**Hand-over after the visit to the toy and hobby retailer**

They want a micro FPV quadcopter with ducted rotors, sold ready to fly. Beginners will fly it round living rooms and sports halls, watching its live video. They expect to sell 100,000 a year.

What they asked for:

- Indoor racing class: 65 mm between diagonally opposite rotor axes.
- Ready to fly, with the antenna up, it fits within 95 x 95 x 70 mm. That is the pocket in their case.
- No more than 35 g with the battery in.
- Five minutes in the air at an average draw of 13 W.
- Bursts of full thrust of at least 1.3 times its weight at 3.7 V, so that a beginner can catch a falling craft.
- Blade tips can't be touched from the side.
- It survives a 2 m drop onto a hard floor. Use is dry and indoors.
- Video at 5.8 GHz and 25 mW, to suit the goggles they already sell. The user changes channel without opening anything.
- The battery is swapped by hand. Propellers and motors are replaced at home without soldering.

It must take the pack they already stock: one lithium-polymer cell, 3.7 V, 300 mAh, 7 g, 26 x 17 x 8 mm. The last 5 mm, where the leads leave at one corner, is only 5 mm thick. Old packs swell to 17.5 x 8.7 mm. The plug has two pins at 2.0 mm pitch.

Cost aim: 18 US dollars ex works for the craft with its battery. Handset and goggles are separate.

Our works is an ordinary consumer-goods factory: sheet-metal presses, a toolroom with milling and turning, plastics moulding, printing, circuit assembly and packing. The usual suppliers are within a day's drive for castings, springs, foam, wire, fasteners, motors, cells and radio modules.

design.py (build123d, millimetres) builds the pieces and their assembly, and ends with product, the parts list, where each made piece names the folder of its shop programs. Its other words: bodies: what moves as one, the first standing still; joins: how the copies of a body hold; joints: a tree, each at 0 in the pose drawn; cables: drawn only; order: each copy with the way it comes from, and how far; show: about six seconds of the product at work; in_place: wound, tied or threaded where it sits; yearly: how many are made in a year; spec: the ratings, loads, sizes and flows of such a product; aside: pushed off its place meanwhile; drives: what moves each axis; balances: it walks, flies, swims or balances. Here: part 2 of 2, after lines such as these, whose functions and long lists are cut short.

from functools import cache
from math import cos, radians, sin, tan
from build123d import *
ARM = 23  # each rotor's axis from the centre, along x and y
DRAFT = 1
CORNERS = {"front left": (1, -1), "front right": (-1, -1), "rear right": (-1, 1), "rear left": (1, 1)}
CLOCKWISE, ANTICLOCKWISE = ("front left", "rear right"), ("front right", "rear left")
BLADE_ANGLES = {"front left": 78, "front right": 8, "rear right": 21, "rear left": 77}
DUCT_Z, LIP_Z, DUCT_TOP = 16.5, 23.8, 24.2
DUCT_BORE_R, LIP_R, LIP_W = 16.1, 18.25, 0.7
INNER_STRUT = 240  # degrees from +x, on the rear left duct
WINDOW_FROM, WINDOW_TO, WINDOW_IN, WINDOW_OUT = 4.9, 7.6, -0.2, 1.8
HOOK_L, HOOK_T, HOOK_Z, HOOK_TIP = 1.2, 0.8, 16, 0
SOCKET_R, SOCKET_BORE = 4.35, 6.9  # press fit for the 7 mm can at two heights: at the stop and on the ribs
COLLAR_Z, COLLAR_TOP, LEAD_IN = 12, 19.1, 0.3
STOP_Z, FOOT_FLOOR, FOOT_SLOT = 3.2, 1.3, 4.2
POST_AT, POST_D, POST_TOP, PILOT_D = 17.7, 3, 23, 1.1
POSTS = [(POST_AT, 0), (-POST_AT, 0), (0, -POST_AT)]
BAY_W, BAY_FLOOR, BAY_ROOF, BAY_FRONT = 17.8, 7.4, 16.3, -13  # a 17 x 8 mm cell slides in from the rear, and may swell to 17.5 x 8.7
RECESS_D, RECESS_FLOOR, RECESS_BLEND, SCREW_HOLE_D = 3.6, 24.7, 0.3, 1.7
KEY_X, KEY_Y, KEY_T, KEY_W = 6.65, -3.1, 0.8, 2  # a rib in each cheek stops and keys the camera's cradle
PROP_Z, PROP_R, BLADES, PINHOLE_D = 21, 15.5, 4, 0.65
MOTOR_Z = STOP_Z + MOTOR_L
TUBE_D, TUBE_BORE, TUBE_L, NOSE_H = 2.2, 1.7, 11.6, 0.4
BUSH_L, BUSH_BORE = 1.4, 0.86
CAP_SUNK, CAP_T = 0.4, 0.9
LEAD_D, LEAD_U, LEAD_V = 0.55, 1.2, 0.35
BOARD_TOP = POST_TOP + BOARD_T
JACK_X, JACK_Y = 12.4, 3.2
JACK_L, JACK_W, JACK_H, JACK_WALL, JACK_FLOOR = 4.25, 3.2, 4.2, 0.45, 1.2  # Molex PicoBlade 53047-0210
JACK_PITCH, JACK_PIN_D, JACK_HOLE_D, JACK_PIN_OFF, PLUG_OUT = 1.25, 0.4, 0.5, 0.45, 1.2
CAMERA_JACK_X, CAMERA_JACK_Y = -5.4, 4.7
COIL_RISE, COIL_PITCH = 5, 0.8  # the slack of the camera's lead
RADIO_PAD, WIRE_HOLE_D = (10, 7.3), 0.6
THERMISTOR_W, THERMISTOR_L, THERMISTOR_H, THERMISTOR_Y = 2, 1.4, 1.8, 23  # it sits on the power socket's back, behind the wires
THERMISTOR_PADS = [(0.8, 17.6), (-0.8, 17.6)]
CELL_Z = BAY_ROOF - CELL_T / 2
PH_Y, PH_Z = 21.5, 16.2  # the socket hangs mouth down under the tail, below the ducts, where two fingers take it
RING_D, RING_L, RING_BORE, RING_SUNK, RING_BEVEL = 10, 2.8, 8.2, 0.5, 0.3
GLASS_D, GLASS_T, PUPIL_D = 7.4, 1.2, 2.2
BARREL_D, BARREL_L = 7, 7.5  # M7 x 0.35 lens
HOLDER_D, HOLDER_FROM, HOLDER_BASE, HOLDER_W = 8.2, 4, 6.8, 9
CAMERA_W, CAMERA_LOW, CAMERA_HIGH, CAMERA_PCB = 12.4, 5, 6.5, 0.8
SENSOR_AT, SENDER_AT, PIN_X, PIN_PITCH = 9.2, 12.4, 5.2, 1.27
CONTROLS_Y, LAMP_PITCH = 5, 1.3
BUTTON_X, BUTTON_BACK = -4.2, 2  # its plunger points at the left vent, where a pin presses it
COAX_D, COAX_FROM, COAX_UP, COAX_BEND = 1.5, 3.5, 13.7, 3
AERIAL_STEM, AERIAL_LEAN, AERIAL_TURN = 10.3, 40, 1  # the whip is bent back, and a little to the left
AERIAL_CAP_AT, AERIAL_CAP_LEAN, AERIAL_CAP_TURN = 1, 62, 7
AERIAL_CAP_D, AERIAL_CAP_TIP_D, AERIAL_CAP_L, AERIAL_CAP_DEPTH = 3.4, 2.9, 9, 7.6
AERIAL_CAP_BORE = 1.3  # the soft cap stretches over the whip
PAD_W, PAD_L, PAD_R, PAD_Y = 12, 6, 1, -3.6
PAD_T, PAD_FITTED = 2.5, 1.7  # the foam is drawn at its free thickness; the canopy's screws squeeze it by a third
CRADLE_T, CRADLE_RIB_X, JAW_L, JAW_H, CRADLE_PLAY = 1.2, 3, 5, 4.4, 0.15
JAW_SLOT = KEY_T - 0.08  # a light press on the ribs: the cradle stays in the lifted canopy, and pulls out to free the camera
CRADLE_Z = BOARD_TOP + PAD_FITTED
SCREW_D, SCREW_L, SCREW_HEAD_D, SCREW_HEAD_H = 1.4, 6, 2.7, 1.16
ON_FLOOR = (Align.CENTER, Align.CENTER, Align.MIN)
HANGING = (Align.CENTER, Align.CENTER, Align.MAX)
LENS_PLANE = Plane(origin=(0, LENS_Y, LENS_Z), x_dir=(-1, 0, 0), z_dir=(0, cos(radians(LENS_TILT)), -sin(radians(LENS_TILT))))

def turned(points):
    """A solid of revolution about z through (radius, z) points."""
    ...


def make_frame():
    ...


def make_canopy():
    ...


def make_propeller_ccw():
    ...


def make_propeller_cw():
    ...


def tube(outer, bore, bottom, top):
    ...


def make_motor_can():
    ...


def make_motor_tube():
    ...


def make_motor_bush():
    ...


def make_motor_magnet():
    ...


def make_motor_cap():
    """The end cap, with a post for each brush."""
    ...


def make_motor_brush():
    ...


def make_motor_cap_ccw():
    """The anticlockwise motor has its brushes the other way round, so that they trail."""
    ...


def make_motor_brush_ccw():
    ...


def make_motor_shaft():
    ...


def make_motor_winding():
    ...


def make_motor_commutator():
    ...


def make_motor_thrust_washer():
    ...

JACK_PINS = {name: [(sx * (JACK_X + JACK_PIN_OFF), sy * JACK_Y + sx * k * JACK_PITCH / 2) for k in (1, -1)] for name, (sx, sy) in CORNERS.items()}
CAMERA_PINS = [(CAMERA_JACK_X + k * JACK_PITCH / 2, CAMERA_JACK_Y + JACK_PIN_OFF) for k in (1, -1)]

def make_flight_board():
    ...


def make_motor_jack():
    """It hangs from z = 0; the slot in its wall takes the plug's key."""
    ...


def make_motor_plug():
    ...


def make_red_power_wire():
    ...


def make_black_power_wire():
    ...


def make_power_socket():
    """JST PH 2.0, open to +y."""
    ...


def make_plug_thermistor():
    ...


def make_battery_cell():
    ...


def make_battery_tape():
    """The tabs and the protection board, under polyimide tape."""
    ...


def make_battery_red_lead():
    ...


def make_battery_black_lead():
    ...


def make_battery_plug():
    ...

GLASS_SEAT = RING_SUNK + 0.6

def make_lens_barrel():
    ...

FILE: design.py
def make_lens_glass():
    with BuildPart() as glass:
        with BuildSketch(Plane.XZ):
            with BuildLine():
                Polyline((0, GLASS_SEAT - GLASS_T), (0, GLASS_SEAT), (GLASS_D / 2, GLASS_SEAT), (GLASS_D / 2, RING_SUNK))
                TangentArc((0, GLASS_SEAT - GLASS_T), (GLASS_D / 2, RING_SUNK), tangent=(1, 0))
            make_face()
        revolve(axis=Axis.Z)
    return glass.part


def make_lens_holder():
    with BuildPart() as holder:
        with BuildSketch(Plane.XY.offset(HOLDER_BASE)):
            RectangleRounded(HOLDER_W, HOLDER_W, 1)
        extrude(amount=SENSOR_AT - HOLDER_BASE)
        add(tube(HOLDER_D, BARREL_D, HOLDER_FROM, HOLDER_BASE))
        Hole(BARREL_D / 2, SENSOR_AT + 1)
    return holder.part


def make_image_sensor():
    with BuildPart() as chip:
        with Locations((0, 0, SENSOR_AT)):
            Box(4.4, 4, 0.7, align=HANGING)
    return chip.part


def camera_board(at):
    with BuildPart() as board:
        with BuildSketch(Plane.XY.offset(at)) as plate:
            with Locations((0, -CAMERA_LOW)):
                Rectangle(CAMERA_W, CAMERA_LOW + CAMERA_HIGH, align=(Align.CENTER, Align.MIN))
            chamfer(plate.vertices().group_by(Axis.Y)[-1], 1)
            with GridLocations(2 * PIN_X, PIN_PITCH, 2, 2):
                Circle(0.25, mode=Mode.SUBTRACT)
        extrude(amount=CAMERA_PCB)
    return board.part


def make_sensor_board():
    return camera_board(SENSOR_AT)


def make_transmitter_board():
    return camera_board(SENDER_AT)


def make_camera_header():
    """Two pins of 1.27 mm pitch in a spacer; they carry supply and video between the boards."""
    with BuildPart() as header:
        with Locations((0, 0, SENSOR_AT + CAMERA_PCB)):
            Box(PIN_PITCH, 2 * PIN_PITCH, SENDER_AT - SENSOR_AT - CAMERA_PCB, align=ON_FLOOR)
        with Locations((0, 0, SENSOR_AT - 0.3)):
            with GridLocations(0, PIN_PITCH, 1, 2):
                Cylinder(0.22, SENDER_AT - SENSOR_AT + CAMERA_PCB + 0.6, align=ON_FLOOR)
    return header.part


def make_transmitter_shield():
    """The can over the 5.8 GHz modulator and its amplifier."""
    with BuildPart() as can:
        with BuildSketch(Plane.XY.offset(SENDER_AT + CAMERA_PCB)):
            with Locations((0, 0.4)):
                RectangleRounded(8, 6.4, 0.5)
        extrude(amount=1.3)
    return can.part


def make_channel_button():
    with BuildPart() as button:
        with Locations((BUTTON_X, CONTROLS_Y, SENDER_AT + CAMERA_PCB)):
            Box(3, 2, BUTTON_BACK + 0.9, align=ON_FLOOR)
            with Locations(Location((0, 0, BUTTON_BACK), (-90, 0, 0))):
                Cylinder(0.7, 1.7, align=ON_FLOOR)
    return button.part


def make_channel_lamp():
    with BuildPart() as lamp:
        with Locations((0, CONTROLS_Y, SENDER_AT + CAMERA_PCB)):
            Box(0.8, 1.6, 0.6, align=ON_FLOOR)
    return lamp.part


def heading(tilt, turn):
    """A direction that leans back from z by `tilt`, turned toward +x by `turn`."""
    return Vector(sin(radians(tilt)) * sin(radians(turn)), sin(radians(tilt)) * cos(radians(turn)), cos(radians(tilt)))


COAX_FOOT, COAX_KNEE = (LENS_PLANE.from_local_coords((0, y, SENDER_AT - COAX_D / 2)) for y in (COAX_FROM, COAX_UP))
COAX_NECK = COAX_KNEE + heading(AERIAL_LEAN, AERIAL_TURN) * AERIAL_STEM
CAP_WAY = heading(AERIAL_CAP_LEAN, AERIAL_CAP_TURN)
CAP_PLANE = Plane(COAX_NECK + CAP_WAY * AERIAL_CAP_AT, z_dir=CAP_WAY)


def make_antenna():
    with BuildPart() as whip:
        with BuildLine():
            FilletPolyline(COAX_FOOT, COAX_KNEE, COAX_NECK, CAP_PLANE.origin + CAP_WAY * AERIAL_CAP_DEPTH, radius=COAX_BEND)
        with BuildSketch(Plane(COAX_FOOT, z_dir=LENS_PLANE.y_dir)):
            Circle(COAX_D / 2)
        sweep()
    return whip.part


def make_antenna_cap():
    foot, tip = AERIAL_CAP_D / 2, AERIAL_CAP_TIP_D / 2
    with BuildPart() as cap:
        Cone(foot, tip, AERIAL_CAP_L, align=ON_FLOOR)
        fillet(cap.edges().group_by(Axis.Z)[-1], tip - 0.1)
        fillet(cap.edges().group_by(Axis.Z)[0], 0.6)
        Cylinder(AERIAL_CAP_BORE / 2, AERIAL_CAP_DEPTH, align=ON_FLOOR, mode=Mode.SUBTRACT)
    return cap.part


CRADLE_W = CAMERA_W + 2 * (CRADLE_PLAY + CRADLE_T)


def make_cradle():
    """Two sloping ribs set the camera's tilt, a tooth on each stands between its boards, and two slotted jaws take the canopy's ribs.."""
    def seat(back, up=0):
        point = LENS_PLANE.from_local_coords((0, -CAMERA_LOW + up, back))
        return point.Y - PAD_Y, point.Z - CRADLE_Z

    front, rear = SENSOR_AT + CAMERA_PCB + CRADLE_PLAY, SENDER_AT - CRADLE_PLAY
    first, last = seat(SENSOR_AT - 1), seat(SENDER_AT + CAMERA_PCB + 0.4)
    with BuildPart() as cradle:
        Box(CRADLE_W, PAD_L, CRADLE_T, align=ON_FLOOR)
        for side in (1, -1):
            with BuildSketch(Plane.YZ.offset(side * CRADLE_RIB_X)):
                Polygon((first[0], 0), (last[0], 0), last, seat(rear), seat(rear - 0.5, 0.9), seat(front + 0.2, 0.9), seat(front), first, align=None)
            extrude(amount=CRADLE_T / 2, both=True)
            with BuildSketch(Plane.XY.offset(CRADLE_T)):
                with Locations((side * (CRADLE_W - CRADLE_T) / 2, (PAD_L - JAW_L) / 2)):
                    Rectangle(CRADLE_T, JAW_L)
                with Locations((0, KEY_Y - PAD_Y)):
                    Rectangle(CRADLE_W, JAW_SLOT, mode=Mode.SUBTRACT)
            extrude(amount=JAW_H - CRADLE_T, taper=DRAFT)
        tips = cradle.edges().group_by(Axis.Z)[-1]
        chamfer(tips.filter_by(lambda e: abs(e.center().X) < CRADLE_W / 2 - CRADLE_T + 0.2 or abs(e.center().Y + PAD_Y - KEY_Y) < JAW_SLOT / 2 + 0.2), 0.3)
    return cradle.part


def make_pad():
    with BuildPart() as pad:
        with BuildSketch():
            RectangleRounded(PAD_W, PAD_L, PAD_R)
        extrude(amount=PAD_T)
    return pad.part


def make_screw():
    head = SCREW_HEAD_D / 2
    with BuildPart() as screw:
        add(turned([(0, -SCREW_L), (0.15, -SCREW_L), (SCREW_D / 2, 1.12 - SCREW_L), (SCREW_D / 2, 0), (head, 0), (head, SCREW_HEAD_H), (0, SCREW_HEAD_H)]))
        fillet(screw.edges().group_by(Axis.Z)[-1], 0.5)
        with BuildSketch(Plane.XZ) as slot:
            Polygon((-0.3, 0.3), (0.3, 0.3), (0.85, SCREW_HEAD_H), (-0.85, SCREW_HEAD_H), align=None)
        extrude(amount=0.17, both=True, mode=Mode.SUBTRACT)
        with BuildSketch(Plane.YZ):
            add(slot.sketch_local)
        extrude(amount=0.17, both=True, mode=Mode.SUBTRACT)
    return screw.part


# ---------------------------------------------------------------- wiring

def strut_way(sx, sy):
    """Along and across the inner strut of the duct at that corner."""
    a = radians(INNER_STRUT)
    return Vector(sx * cos(a), sy * sin(a)), Vector(-sx * sin(a), sy * cos(a))


def motor_lead(corner, pole):
    """Out of the end cap, up beside the can, through the hook, along the strut and under the duct to the plug.

    Pole 0 is plus. On an anticlockwise motor it starts at the other brush, and the pair makes half a twist beside the can.
    """
    sx, sy = CORNERS[corner]
    along, across = strut_way(sx, sy)
    up, side = Vector(0, 0, 1), LEAD_V * (2 * pole - 1) * sx * sy
    spot = lambda u, v, z: Vector(sx * ARM, sy * ARM, z) + along * u + across * v
    riser, cap_z, hooked = SOCKET_R + LEAD_D - 0.1, STOP_Z + CAP_SUNK, (WINDOW_IN + WINDOW_OUT) / 2 + side
    bend, low = (riser - LEAD_U) / 2, DUCT_Z - LEAD_D
    brush, twist = (side, []) if corner in CLOCKWISE else (-side, [(spot(riser + side, 0, (cap_z + COLLAR_Z) / 2), up + across * side / 2)])
    pin = Vector(*JACK_PINS[corner][pole], POST_TOP - JACK_H - PLUG_OUT)
    inward = (pin - spot(DUCT_BORE_R + 1, side, pin.Z)).normalized()
    way = [(spot(LEAD_U, brush, cap_z), -up), (spot(LEAD_U + bend, brush, cap_z - bend), along), (spot(riser, brush, cap_z + 0.2), up), *twist, (spot(riser, hooked, HOOK_Z - 1.6), up),
           (spot(riser + 2, hooked, HOOK_Z + 0.45), along), (spot(DUCT_BORE_R - 1, side, low), along), (pin - inward * 2.1 - up * 2.1, inward), (pin, up)]
    return [["frame", list(p), list(d)] for p, d in way]


def camera_lead(pole):
    """From the plug through a coil behind the camera to the transmitter: 50 mm, so that the canopy lies beside the frame while the plug is mated."""
    pin, up, across = Vector(*CAMERA_PINS[pole], BOARD_TOP + JACK_H + PLUG_OUT), Vector(0, 0, 1), Vector(1, 0, 0)
    end = LENS_PLANE.from_local_coords((-2 - pole * JACK_PITCH, -CAMERA_LOW + 1.2, SENDER_AT + CAMERA_PCB))
    radius = (end.X - pin.X) / 2
    centre = pin + across * radius + up * COIL_RISE
    coil = [(centre + (up * sin(radians(a)) - across * cos(radians(a))) * radius + Vector(0, COIL_PITCH * a / 360, 0), up * cos(radians(a)) + across * sin(radians(a)))
            for a in range(0, 541, 90)]
    way = [(pin, up), *coil, (Vector(end.X, pin.Y - 3, end.Z - 0.4), -LENS_PLANE.z_dir), (end, -LENS_PLANE.z_dir)]
    return [["frame", list(p), list(d)] for p, d in way]


def thermistor_lead(pole):
    """From the power socket's back up under the tail, and through a bow to the board: the slack lets the socket be lifted."""
    x = 0.3 - 0.6 * pole
    way = [([x, THERMISTOR_Y, PH_Z + THERMISTOR_H], [0, 0, 1]), ([x, 20.2, 20.9], [0, -1, 0]), ([x, 13.5, 20.9], [0, -1, 0]),
           ([x, 12.8, 21.6], [0, 0, 1]), ([x, 13.5, 22.3], [0, 1, 0]), ([*THERMISTOR_PADS[pole], POST_TOP], [0, 0, 1])]
    return [["frame", p, d] for p, d in way]


WIRE_Z = BOARD_TOP + 2.3
RADIO_WIRE = [["frame", [*RADIO_PAD, BOARD_TOP], [0, 0, 1]], ["frame", [RADIO_PAD[0], RADIO_PAD[1] - 2.5, WIRE_Z], [0, -1, 0]],
              ["frame", [RADIO_PAD[0], -3, WIRE_Z], [0, -1, 0]], ["frame", [3, -11.5, WIRE_Z], [-1, -0.4, 0]], ["frame", [-4, -11.5, WIRE_Z], [-1, 0.4, 0]]]

if __name__ == "__main__":
    motors = {name: Plane((sx * ARM, sy * ARM, MOTOR_Z), x_dir=strut_way(sx, sy)[0], z_dir=(0, 0, 1)).location for name, (sx, sy) in CORNERS.items()}
    cw, ccw = [motors[name] for name in CLOCKWISE], [motors[name] for name in ANTICLOCKWISE]
    rotor = {name: Location((sx * ARM, sy * ARM, PROP_Z), (0, 0, BLADE_ANGLES[name])) for name, (sx, sy) in CORNERS.items()}
    jacks = [Location((sx * JACK_X, sy * JACK_Y, POST_TOP), (0, 0, 90 - 90 * sx)) for sx, sy in CORNERS.values()]
    camera_jack = Plane((CAMERA_JACK_X, CAMERA_JACK_Y, BOARD_TOP), x_dir=(0, 1, 0), z_dir=(0, 0, -1)).location
    camera, cell, power = LENS_PLANE.location, Pos(0, BAY_FRONT, CELL_Z), Location((0, PH_Y, PH_Z), (-90, 0, 0))
    can, bearing_tube, bush, magnet, end_cap, brush = make_motor_can(), make_motor_tube(), make_motor_bush(), make_motor_magnet(), make_motor_cap(), make_motor_brush()
    shaft, winding, commutator, end_cap_ccw, brush_ccw = make_motor_shaft(), make_motor_winding(), make_motor_commutator(), make_motor_cap_ccw(), make_motor_brush_ccw()
    thrust_washer = make_motor_thrust_washer()
    jack, plug, screw, header, lamp = make_motor_jack(), make_motor_plug(), make_screw(), make_camera_header(), make_channel_lamp()
    assembly = Compound(children=[
        Location() * make_frame(),  # Frame-1
        Location() * make_canopy(),  # Canopy-1
        rotor["front left"] * make_propeller_cw(),  # Red propeller CW-1
        rotor["front right"] * make_propeller_ccw(),  # Red propeller CCW-1
        rotor["rear right"] * make_propeller_cw(),  # Black propeller CW-1
        rotor["rear left"] * make_propeller_ccw(),  # Black propeller CCW-1
        *[place * can for place in cw],  # Motor can
        *[place * bearing_tube for place in cw],  # Motor bearing tube
        *[place * Pos(Z=z) * bush for place in cw for z in (NOSE_H - BUSH_L, -TUBE_L)],  # Motor bush
        *[place * magnet for place in cw],  # Motor magnet
        *[place * end_cap for place in cw],  # Motor end cap
        *[place * Rot(Z=turn) * brush for place in cw for turn in (0, 180)],  # Motor brush
        *[place * shaft for place in cw],  # Motor shaft
        *[place * winding for place in cw],  # Motor winding
        *[place * commutator for place in cw],  # Motor commutator
        *[place * thrust_washer for place in cw],  # Motor thrust washer
        *[place * can for place in ccw],  # Motor can CCW
        *[place * bearing_tube for place in ccw],  # Motor bearing tube CCW
        *[place * Pos(Z=z) * bush for place in ccw for z in (NOSE_H - BUSH_L, -TUBE_L)],  # Motor bush CCW
        *[place * magnet for place in ccw],  # Motor magnet CCW
        *[place * end_cap_ccw for place in ccw],  # Motor end cap CCW
        *[place * Rot(Z=turn) * brush_ccw for place in ccw for turn in (0, 180)],  # Motor brush CCW
        *[place * shaft for place in ccw],  # Motor shaft CCW
        *[place * winding for place in ccw],  # Motor winding CCW
        *[place * commutator for place in ccw],  # Motor commutator CCW
        *[place * thrust_washer for place in ccw],  # Motor thrust washer CCW
        Pos(Z=POST_TOP) * make_flight_board(),  # Flight board-1
        *[place * jack for place in jacks],  # Motor socket
        *[place * plug for place in jacks],  # Motor plug
        camera_jack * jack,  # Camera socket-1
        camera_jack * plug,  # Camera plug-1
        Location() * make_red_power_wire(),  # Red power wire-1
        Location() * make_black_power_wire(),  # Black power wire-1
        power * make_power_socket(),  # Power socket-1
        Pos(0, THERMISTOR_Y, PH_Z) * make_plug_thermistor(),  # Plug thermistor-1
        cell * make_battery_cell(),  # Battery cell-1
        cell * make_battery_tape(),  # Battery protection board-1
        cell * make_battery_red_lead(),  # Battery red lead-1
        cell * make_battery_black_lead(),  # Battery black lead-1
        power * make_battery_plug(),  # Battery plug-1
        camera * make_lens_barrel(),  # Lens barrel-1
        camera * make_lens_glass(),  # Lens glass-1
        camera * make_lens_holder(),  # Lens holder-1
        camera * make_image_sensor(),  # Image sensor-1
        camera * make_sensor_board(),  # Sensor board-1
        *[camera * Pos(X=x) * header for x in (PIN_X, -PIN_X)],  # Camera header
        camera * make_transmitter_board(),  # Transmitter board-1
        camera * make_transmitter_shield(),  # Transmitter shield-1
        camera * make_channel_button(),  # Channel button-1
        *[camera * Pos(X=LAMP_PITCH * k) * lamp for k in range(4)],  # Channel lamp
        Location() * make_antenna(),  # Antenna-1
        CAP_PLANE.location * make_antenna_cap(),  # Antenna cap-1
        Pos(0, PAD_Y, CRADLE_Z) * make_cradle(),  # Camera cradle-1
        Pos(0, PAD_Y, BOARD_TOP - (PAD_T - PAD_FITTED) / 2) * make_pad(),  # Camera pad-1
        *[Location((x, y, RECESS_FLOOR), (0, 0, 30)) * screw for x, y in POSTS[:2]],  # Canopy screw
        Pos(*POSTS[2], BOARD_TOP) * screw,  # Board screw-1
    ])

MOTOR_RPM = 60000  # unloaded at 3.7 V; the winding
MOTORS = {  # two part numbers, by the ending of their pieces' names; both have plus on pin 1 of the plug
    "": f"coreless motor 7 x 16 CW, shaft 0.8, 3.7 V, {MOTOR_RPM} rpm, clockwise, red (plus) and blue leads",
    " CCW": f"coreless motor 7 x 16 CCW, shaft 0.8, 3.7 V, {MOTOR_RPM} rpm, anticlockwise, white (plus) and black leads",
}
BATTERY = "lithium polymer pouch cell 801726, 3.7 V, 300 mAh, 30C, with 12 A protection board, leads and PH 2.0 plug"
PIGTAIL = "battery lead 22 AWG with PH 2.0 socket, solid pins, 4.5 A"
THERMISTOR = "NTC thermistor 10 kohm, epoxy head 2 x 1.4 x 1.8 mm, stranded insulated leads"
JACK = "Molex PicoBlade 53047-0210 header, 2 pins, 1.25 mm"
PLUG = "Molex PicoBlade 51021-0200 plug, 2 pins, 1.25 mm"
CAMERA = "FPV camera with 5.8 GHz 25 mW 40-channel transmitter, 3.7 V 0.8 W"
PROPELLERS = dict(zip(CORNERS, ("Red propeller CW-1", "Red propeller CCW-1", "Black propeller CW-1", "Black propeller CCW-1")))
NUMBERS = dict(zip(CORNERS, (1, 2, 3, 4)))
UP, DOWN = [0, 0, 1], [0, 0, -1]


def bought(unit, material, finish, grams, **more):
    return {"bought": unit, "material": material, "finish": finish, "grams": grams, **more}


def motor_pieces(ending, unit):
    return {
        f"Motor can{ending}": bought(unit, "steel, nickel plated", "nickel", 0.87),
        f"Motor bearing tube{ending}": bought(unit, "brass", "brass", 0.14),
        f"Motor bush{ending}": bought(unit, "sintered bronze", "bronze", 0.015),
        f"Motor magnet{ending}": bought(unit, "neodymium magnet", "nickel", 1.15),
        f"Motor end cap{ending}": bought(unit, "PA6", "black plastic", 0.04),
        f"Motor brush{ending}": bought(unit, "silver alloy", "silver", 0.002, flexible=True),
        f"Motor shaft{ending}": bought(unit, "stainless steel", "steel", 0.08),
        f"Motor winding{ending}": bought(unit, "enamelled copper", "copper", 0.28),
        f"Motor commutator{ending}": bought(unit, "PBT with silver segments", "brass", 0.03),
        f"Motor thrust washer{ending}": bought(unit, "PA6, graphite filled", "black plastic", 0.001),
    }


def motor(corner, part, count=1):
    """The copies of one part of the motor at that corner."""
    ending, pair = ("", CLOCKWISE) if corner in CLOCKWISE else (" CCW", ANTICLOCKWISE)
    return [f"Motor {part}{ending}-{pair.index(corner) * count + k + 1}" for k in range(count)]


def stator(corner):
    return [copy for part, count in (("can", 1), ("bearing tube", 1), ("magnet", 1), ("end cap", 1), ("bush", 2), ("brush", 2)) for copy in motor(corner, part, count)]


def armature(corner):
    return [copy for part in ("shaft", "winding", "commutator", "thrust washer") for copy in motor(corner, part)]


def spin(turns):
    return {name: 360 * turns for name in CORNERS}


product = {
    "name": "POKE FPV micro ducted quadcopter",
    "yearly": 100000,
    "pieces": {
        "Frame": {"folder": "frame", "material": "PP", "finish": "#232326 plastic"},
        "Canopy": {"folder": "canopy", "material": "PP", "finish": "#f5382c plastic"},
        "Red propeller CW": {"folder": "propeller_cw", "material": "PA6", "finish": "#f5382c plastic"},
        "Red propeller CCW": {"folder": "propeller_ccw", "material": "PA6", "finish": "#f5382c plastic"},
        "Black propeller CW": {"folder": "propeller_cw", "material": "PA6", "finish": "#2e2e32 plastic"},
        "Black propeller CCW": {"folder": "propeller_ccw", "material": "PA6", "finish": "#2e2e32 plastic"},
        "Flight board": {"folder": "flight_board", "material": "FR4", "finish": "green"},
        "Camera cradle": {"folder": "cradle", "material": "ABS", "finish": "black plastic"},
        "Camera pad": {"folder": "pad", "material": "foam", "finish": "white foam"},
        **{name: piece for ending, unit in MOTORS.items() for name, piece in motor_pieces(ending, unit).items()},
        "Motor socket": bought(JACK, "PA6", "white plastic", 0.05),
        "Motor plug": bought(PLUG, "PA6", "white plastic", 0.04),
        "Camera socket": bought(JACK, "PA6", "white plastic", 0.05),
        "Camera plug": bought(PLUG, "PA6", "white plastic", 0.04),
        "Red power wire": bought(PIGTAIL, "insulated copper wire", "red plastic", 0.15, flexible=True),
        "Black power wire": bought(PIGTAIL, "insulated copper wire", "black plastic", 0.15, flexible=True),

        "Power socket": bought(PIGTAIL, "PA6", "white plastic", 0.12),
        "Plug thermistor": bought(THERMISTOR, "epoxy", "black plastic", 0.01),
        "Battery cell": bought(BATTERY, "foil pouch, lithium polymer", "silver foil", 6.2),
        "Battery protection board": bought(BATTERY, "circuit board under polyimide tape", "yellow tape", 0.4),
        "Battery red lead": bought(BATTERY, "insulated copper wire", "red plastic", 0.1, flexible=True),
        "Battery black lead": bought(BATTERY, "insulated copper wire", "black plastic", 0.1, flexible=True),
        "Battery plug": bought(BATTERY, "PA6", "white plastic", 0.12),
        "Lens barrel": bought(CAMERA, "PC", "black plastic", 0.6),
        "Lens glass": bought(CAMERA, "glass", "clear", 0.06),
        "Lens holder": bought(CAMERA, "PC", "black plastic", 0.2),
        "Image sensor": bought(CAMERA, "silicon", "#30284a plastic", 0.04),
        "Sensor board": bought(CAMERA, "FR4", "#1c5c34 plastic", 0.4),
        "Camera header": bought(CAMERA, "brass pins in PA6", "black plastic", 0.03),
        "Transmitter board": bought(CAMERA, "FR4", "#1c5c34 plastic", 0.5),
        "Transmitter shield": bought(CAMERA, "nickel silver", "nickel", 0.3),
        "Channel button": bought(CAMERA, "steel and PA6", "steel", 0.03),
        "Channel lamp": bought(CAMERA, "epoxy", "#5078f0 plastic", 0.003),
        "Antenna": bought("5.8 GHz coaxial whip antenna, 1.5 mm", "coaxial cable", "black rubber", 0.2, flexible=True),
        "Antenna cap": bought("vinyl end cap 1.5 x 10", "soft PVC", "black plastic", 0.08),
        "Canopy screw": {"bought": "TAPPING 1.4x6", "finish": "nickel"},
        "Board screw": {"bought": "TAPPING 1.4x6", "finish": "nickel"},
    },
    "bodies": {"frame": ["Frame-1"], **{f"{name} rotor": armature(name) + [PROPELLERS[name]] for name in CORNERS}},
    "joins": [
        *[[*motor(name, "can"), "Frame-1", "press"] for name in CORNERS],
        *[[PROPELLERS[name], *motor(name, "shaft"), "press"] for name in CORNERS],
        *[[f"Motor socket-{n}", "Flight board-1", "solder"] for n in NUMBERS.values()],
        ["Camera socket-1", "Flight board-1", "solder"],
        ["Red power wire-1", "Flight board-1", "solder"],
        ["Black power wire-1", "Flight board-1", "solder"],
        ["Plug thermistor-1", "Power socket-1", "glue"],
        # Plugs hold by their contacts and friction locks, and pull out by hand
        *[[f"Motor plug-{n}", f"Motor socket-{n}", "press"] for n in NUMBERS.values()],
        ["Camera plug-1", "Camera socket-1", "press"],
        ["Battery plug-1", "Power socket-1", "press"],
        ["Battery cell-1", "Frame-1", "snap"],
        ["Battery protection board-1", "Battery cell-1", "glue"],
        *[[f"Battery {colour} lead-1", "Battery cell-1", "solder"] for colour in ("red", "black")],
        *[[f"Battery {colour} lead-1", "Battery plug-1", "crimp"] for colour in ("red", "black")],
        # The camera is not glued: it stands on the cradle, whose seats level it and whose teeth keep the lens in the snout; the pad presses the cradle to the cheeks' ribs
        ["Lens barrel-1", "Canopy-1", "press"],
        ["Canopy-1", "Frame-1", "snap"],
        ["Antenna-1", "Transmitter board-1", "solder"],
        ["Antenna cap-1", "Antenna-1", "press"],
        ["Camera pad-1", "Camera cradle-1", "glue"],
    ],
    # Each axis points the way its rotor turns: down for clockwise, seen from above.
    "joints": [{"name": name, "type": "hinge", "on": "frame", "moves": f"{name} rotor", "at": [sx * ARM, sy * ARM, MOTOR_Z], "axis": DOWN if name in CLOCKWISE else UP}
               for name, (sx, sy) in CORNERS.items()],
    # 0.58 mN m for each ampere, 4.3 A at stall. Full thrust at 3.7 V is 1.2 A, 32,000 rpm and 11.6 g a rotor, 1.5 times the craft's weight in all. Hover takes 0.83 A.
    "drives": [{"joint": name, "by": motor(name, "can") + motor(name, "shaft"), "rated": 0.0007, "peak": 0.002, "speed": MOTOR_RPM * 6} for name in CORNERS],
    "balances": True,
    # VBAT: 3.7 V from the cell (9 A rated), through the PH plug and the power wires to J5; 2.5 A in hover, 5 A at full thrust. Pulling the plug is the stop.
    #   The pack's protection board is the fuse: it opens at 12 A, on overcharge and on deep discharge. The cell is charged outside the craft.
    #   Motors: plus from VBAT, minus switched by Q1 to Q4 (CSD16301Q2, 5 A) with diodes D1 to D4; two leads each to J1 to J4 (1 A steady).
    #   U1 reads the whole current at the shunt R13. It ramps the throttle to keep it under 5 A, and after 5 s of full thrust eases each motor back to 1 A.
    #   It stops the motors within 0.2 s when the current is 1 A more than the throttle calls for, so a blocked rotor takes its 4.2 A no longer than that.
    #   The thermistor on the power socket tells U1 how hot the plug is. At 55 °C, or with a broken or shorted lead, U1 lands the craft; it won't start again above 45 °C.
    #   Camera and transmitter: 0.22 A from VBAT, by the red and black pair that plugs into J6.
    # +3V0: 3.0 V, 40 mA from U4, for the controller U1, the gyro and accelerometer U2 (I2C), the receiver U3 (SPI; wire antenna on J7) and the lamps.
    # The motors have no brakes or encoders.
    "cables": [
        *[{"d": LEAD_D, "finish": f"{colour} plastic", "through": motor_lead(name, pole)}
          for name in CORNERS for pole, colour in enumerate(("red", "blue") if name in CLOCKWISE else ("white", "black"))],
        *[{"d": LEAD_D, "finish": f"{colour} plastic", "through": camera_lead(pole)} for pole, colour in enumerate(("red", "black"))],
        {"d": LEAD_D, "finish": "white plastic", "through": RADIO_WIRE},
        *[{"d": LEAD_D, "finish": "white plastic", "through": thermistor_lead(pole)} for pole in (0, 1)],
    ],
    "order": [
        {"put": ["Frame-1"]},
        {"group": "board", "steps": [
            {"put": ["Flight board-1"]},
            {"put": [f"Motor socket-{n}" for n in NUMBERS.values()], "from": DOWN, "travel": 10},
            {"put": ["Camera socket-1"], "from": UP, "travel": 10},
            {"put": ["Red power wire-1", "Black power wire-1", "Power socket-1"], "in_place": "threaded"},
            {"put": ["Plug thermistor-1"], "from": UP, "travel": 10},
        ]},
        {"put": ["@board"], "from": UP, "travel": 20},
        {"put": ["Board screw-1"], "from": UP, "travel": 10},
        # Each motor's plug is already on its leads, and goes ahead of it through the collar and out of the window
        *[{"put": stator(name) + armature(name), "from": UP, "travel": 30} for name in CORNERS],
        {"group": "camera", "steps": [
            {"put": ["Lens barrel-1", "Lens glass-1", "Lens holder-1", "Image sensor-1", "Sensor board-1", "Camera header-1", "Camera header-2", "Transmitter board-1",
                     "Transmitter shield-1", "Channel button-1", *[f"Channel lamp-{k}" for k in range(1, 5)]]},
            {"put": ["Antenna-1"], "from": list(LENS_PLANE.y_dir), "travel": 10},
        ]},
        {"group": "top", "steps": [
            {"put": ["Canopy-1"]},
            # The whip is straight and goes first, into the countersink; it flexes as the snout's arch leads the lens home, and is bent back afterwards
            {"put": ["@camera"], "path": [list(LENS_PLANE.z_dir * 3.2), [0, 0, -45]]},
            {"put": ["Camera cradle-1"], "from": DOWN, "travel": 20},
            {"put": ["Camera pad-1"], "from": DOWN, "travel": 20},
            {"put": ["Antenna cap-1"], "from": list(CAP_WAY), "travel": 15},
        ]},
        # The camera is plugged in with the canopy beside the frame; then one tab is hooked on its peg and the other sprung over
        {"put": ["Camera plug-1"], "from": UP, "travel": 10},
        {"put": ["@top"], "from": UP, "travel": 20},
        {"put": ["Canopy screw-1", "Canopy screw-2"], "from": UP, "travel": 10},
        # Three screws now hold the board against the push; tweezers take each plug by the two ends of its flange
        *[{"put": [f"Motor plug-{n}"], "from": DOWN, "travel": 25} for n in NUMBERS.values()],
        {"put": list(PROPELLERS.values()), "from": UP, "travel": 15},
        # The socket is lifted on its wires while the cell clicks in; then one hand holds it and the other pushes the plug up into it
        {"put": ["Battery cell-1", "Battery protection board-1", "Battery red lead-1", "Battery black lead-1", "Battery plug-1"], "from": [0, 1, 0], "travel": 60,
         "aside": {"Power socket-1": [0, 6, 6.2], "Plug thermistor-1": [0, 6, 6.2]}},
    ],
    "show": [
        {"light": True, "seconds": 0.5},
        {"move": spin(1), "seconds": 1.5},
        {"move": spin(4), "seconds": 2, "steady": True},
        {"move": {name: 360 * (8 if name in CLOCKWISE else 6) for name in CORNERS}, "seconds": 2, "steady": True},
    ],
    "spec": {"size": [83, 83, 58], "grams": 29, "volts": 3.7, "watts": 13, "run_hours": 0.083},
}
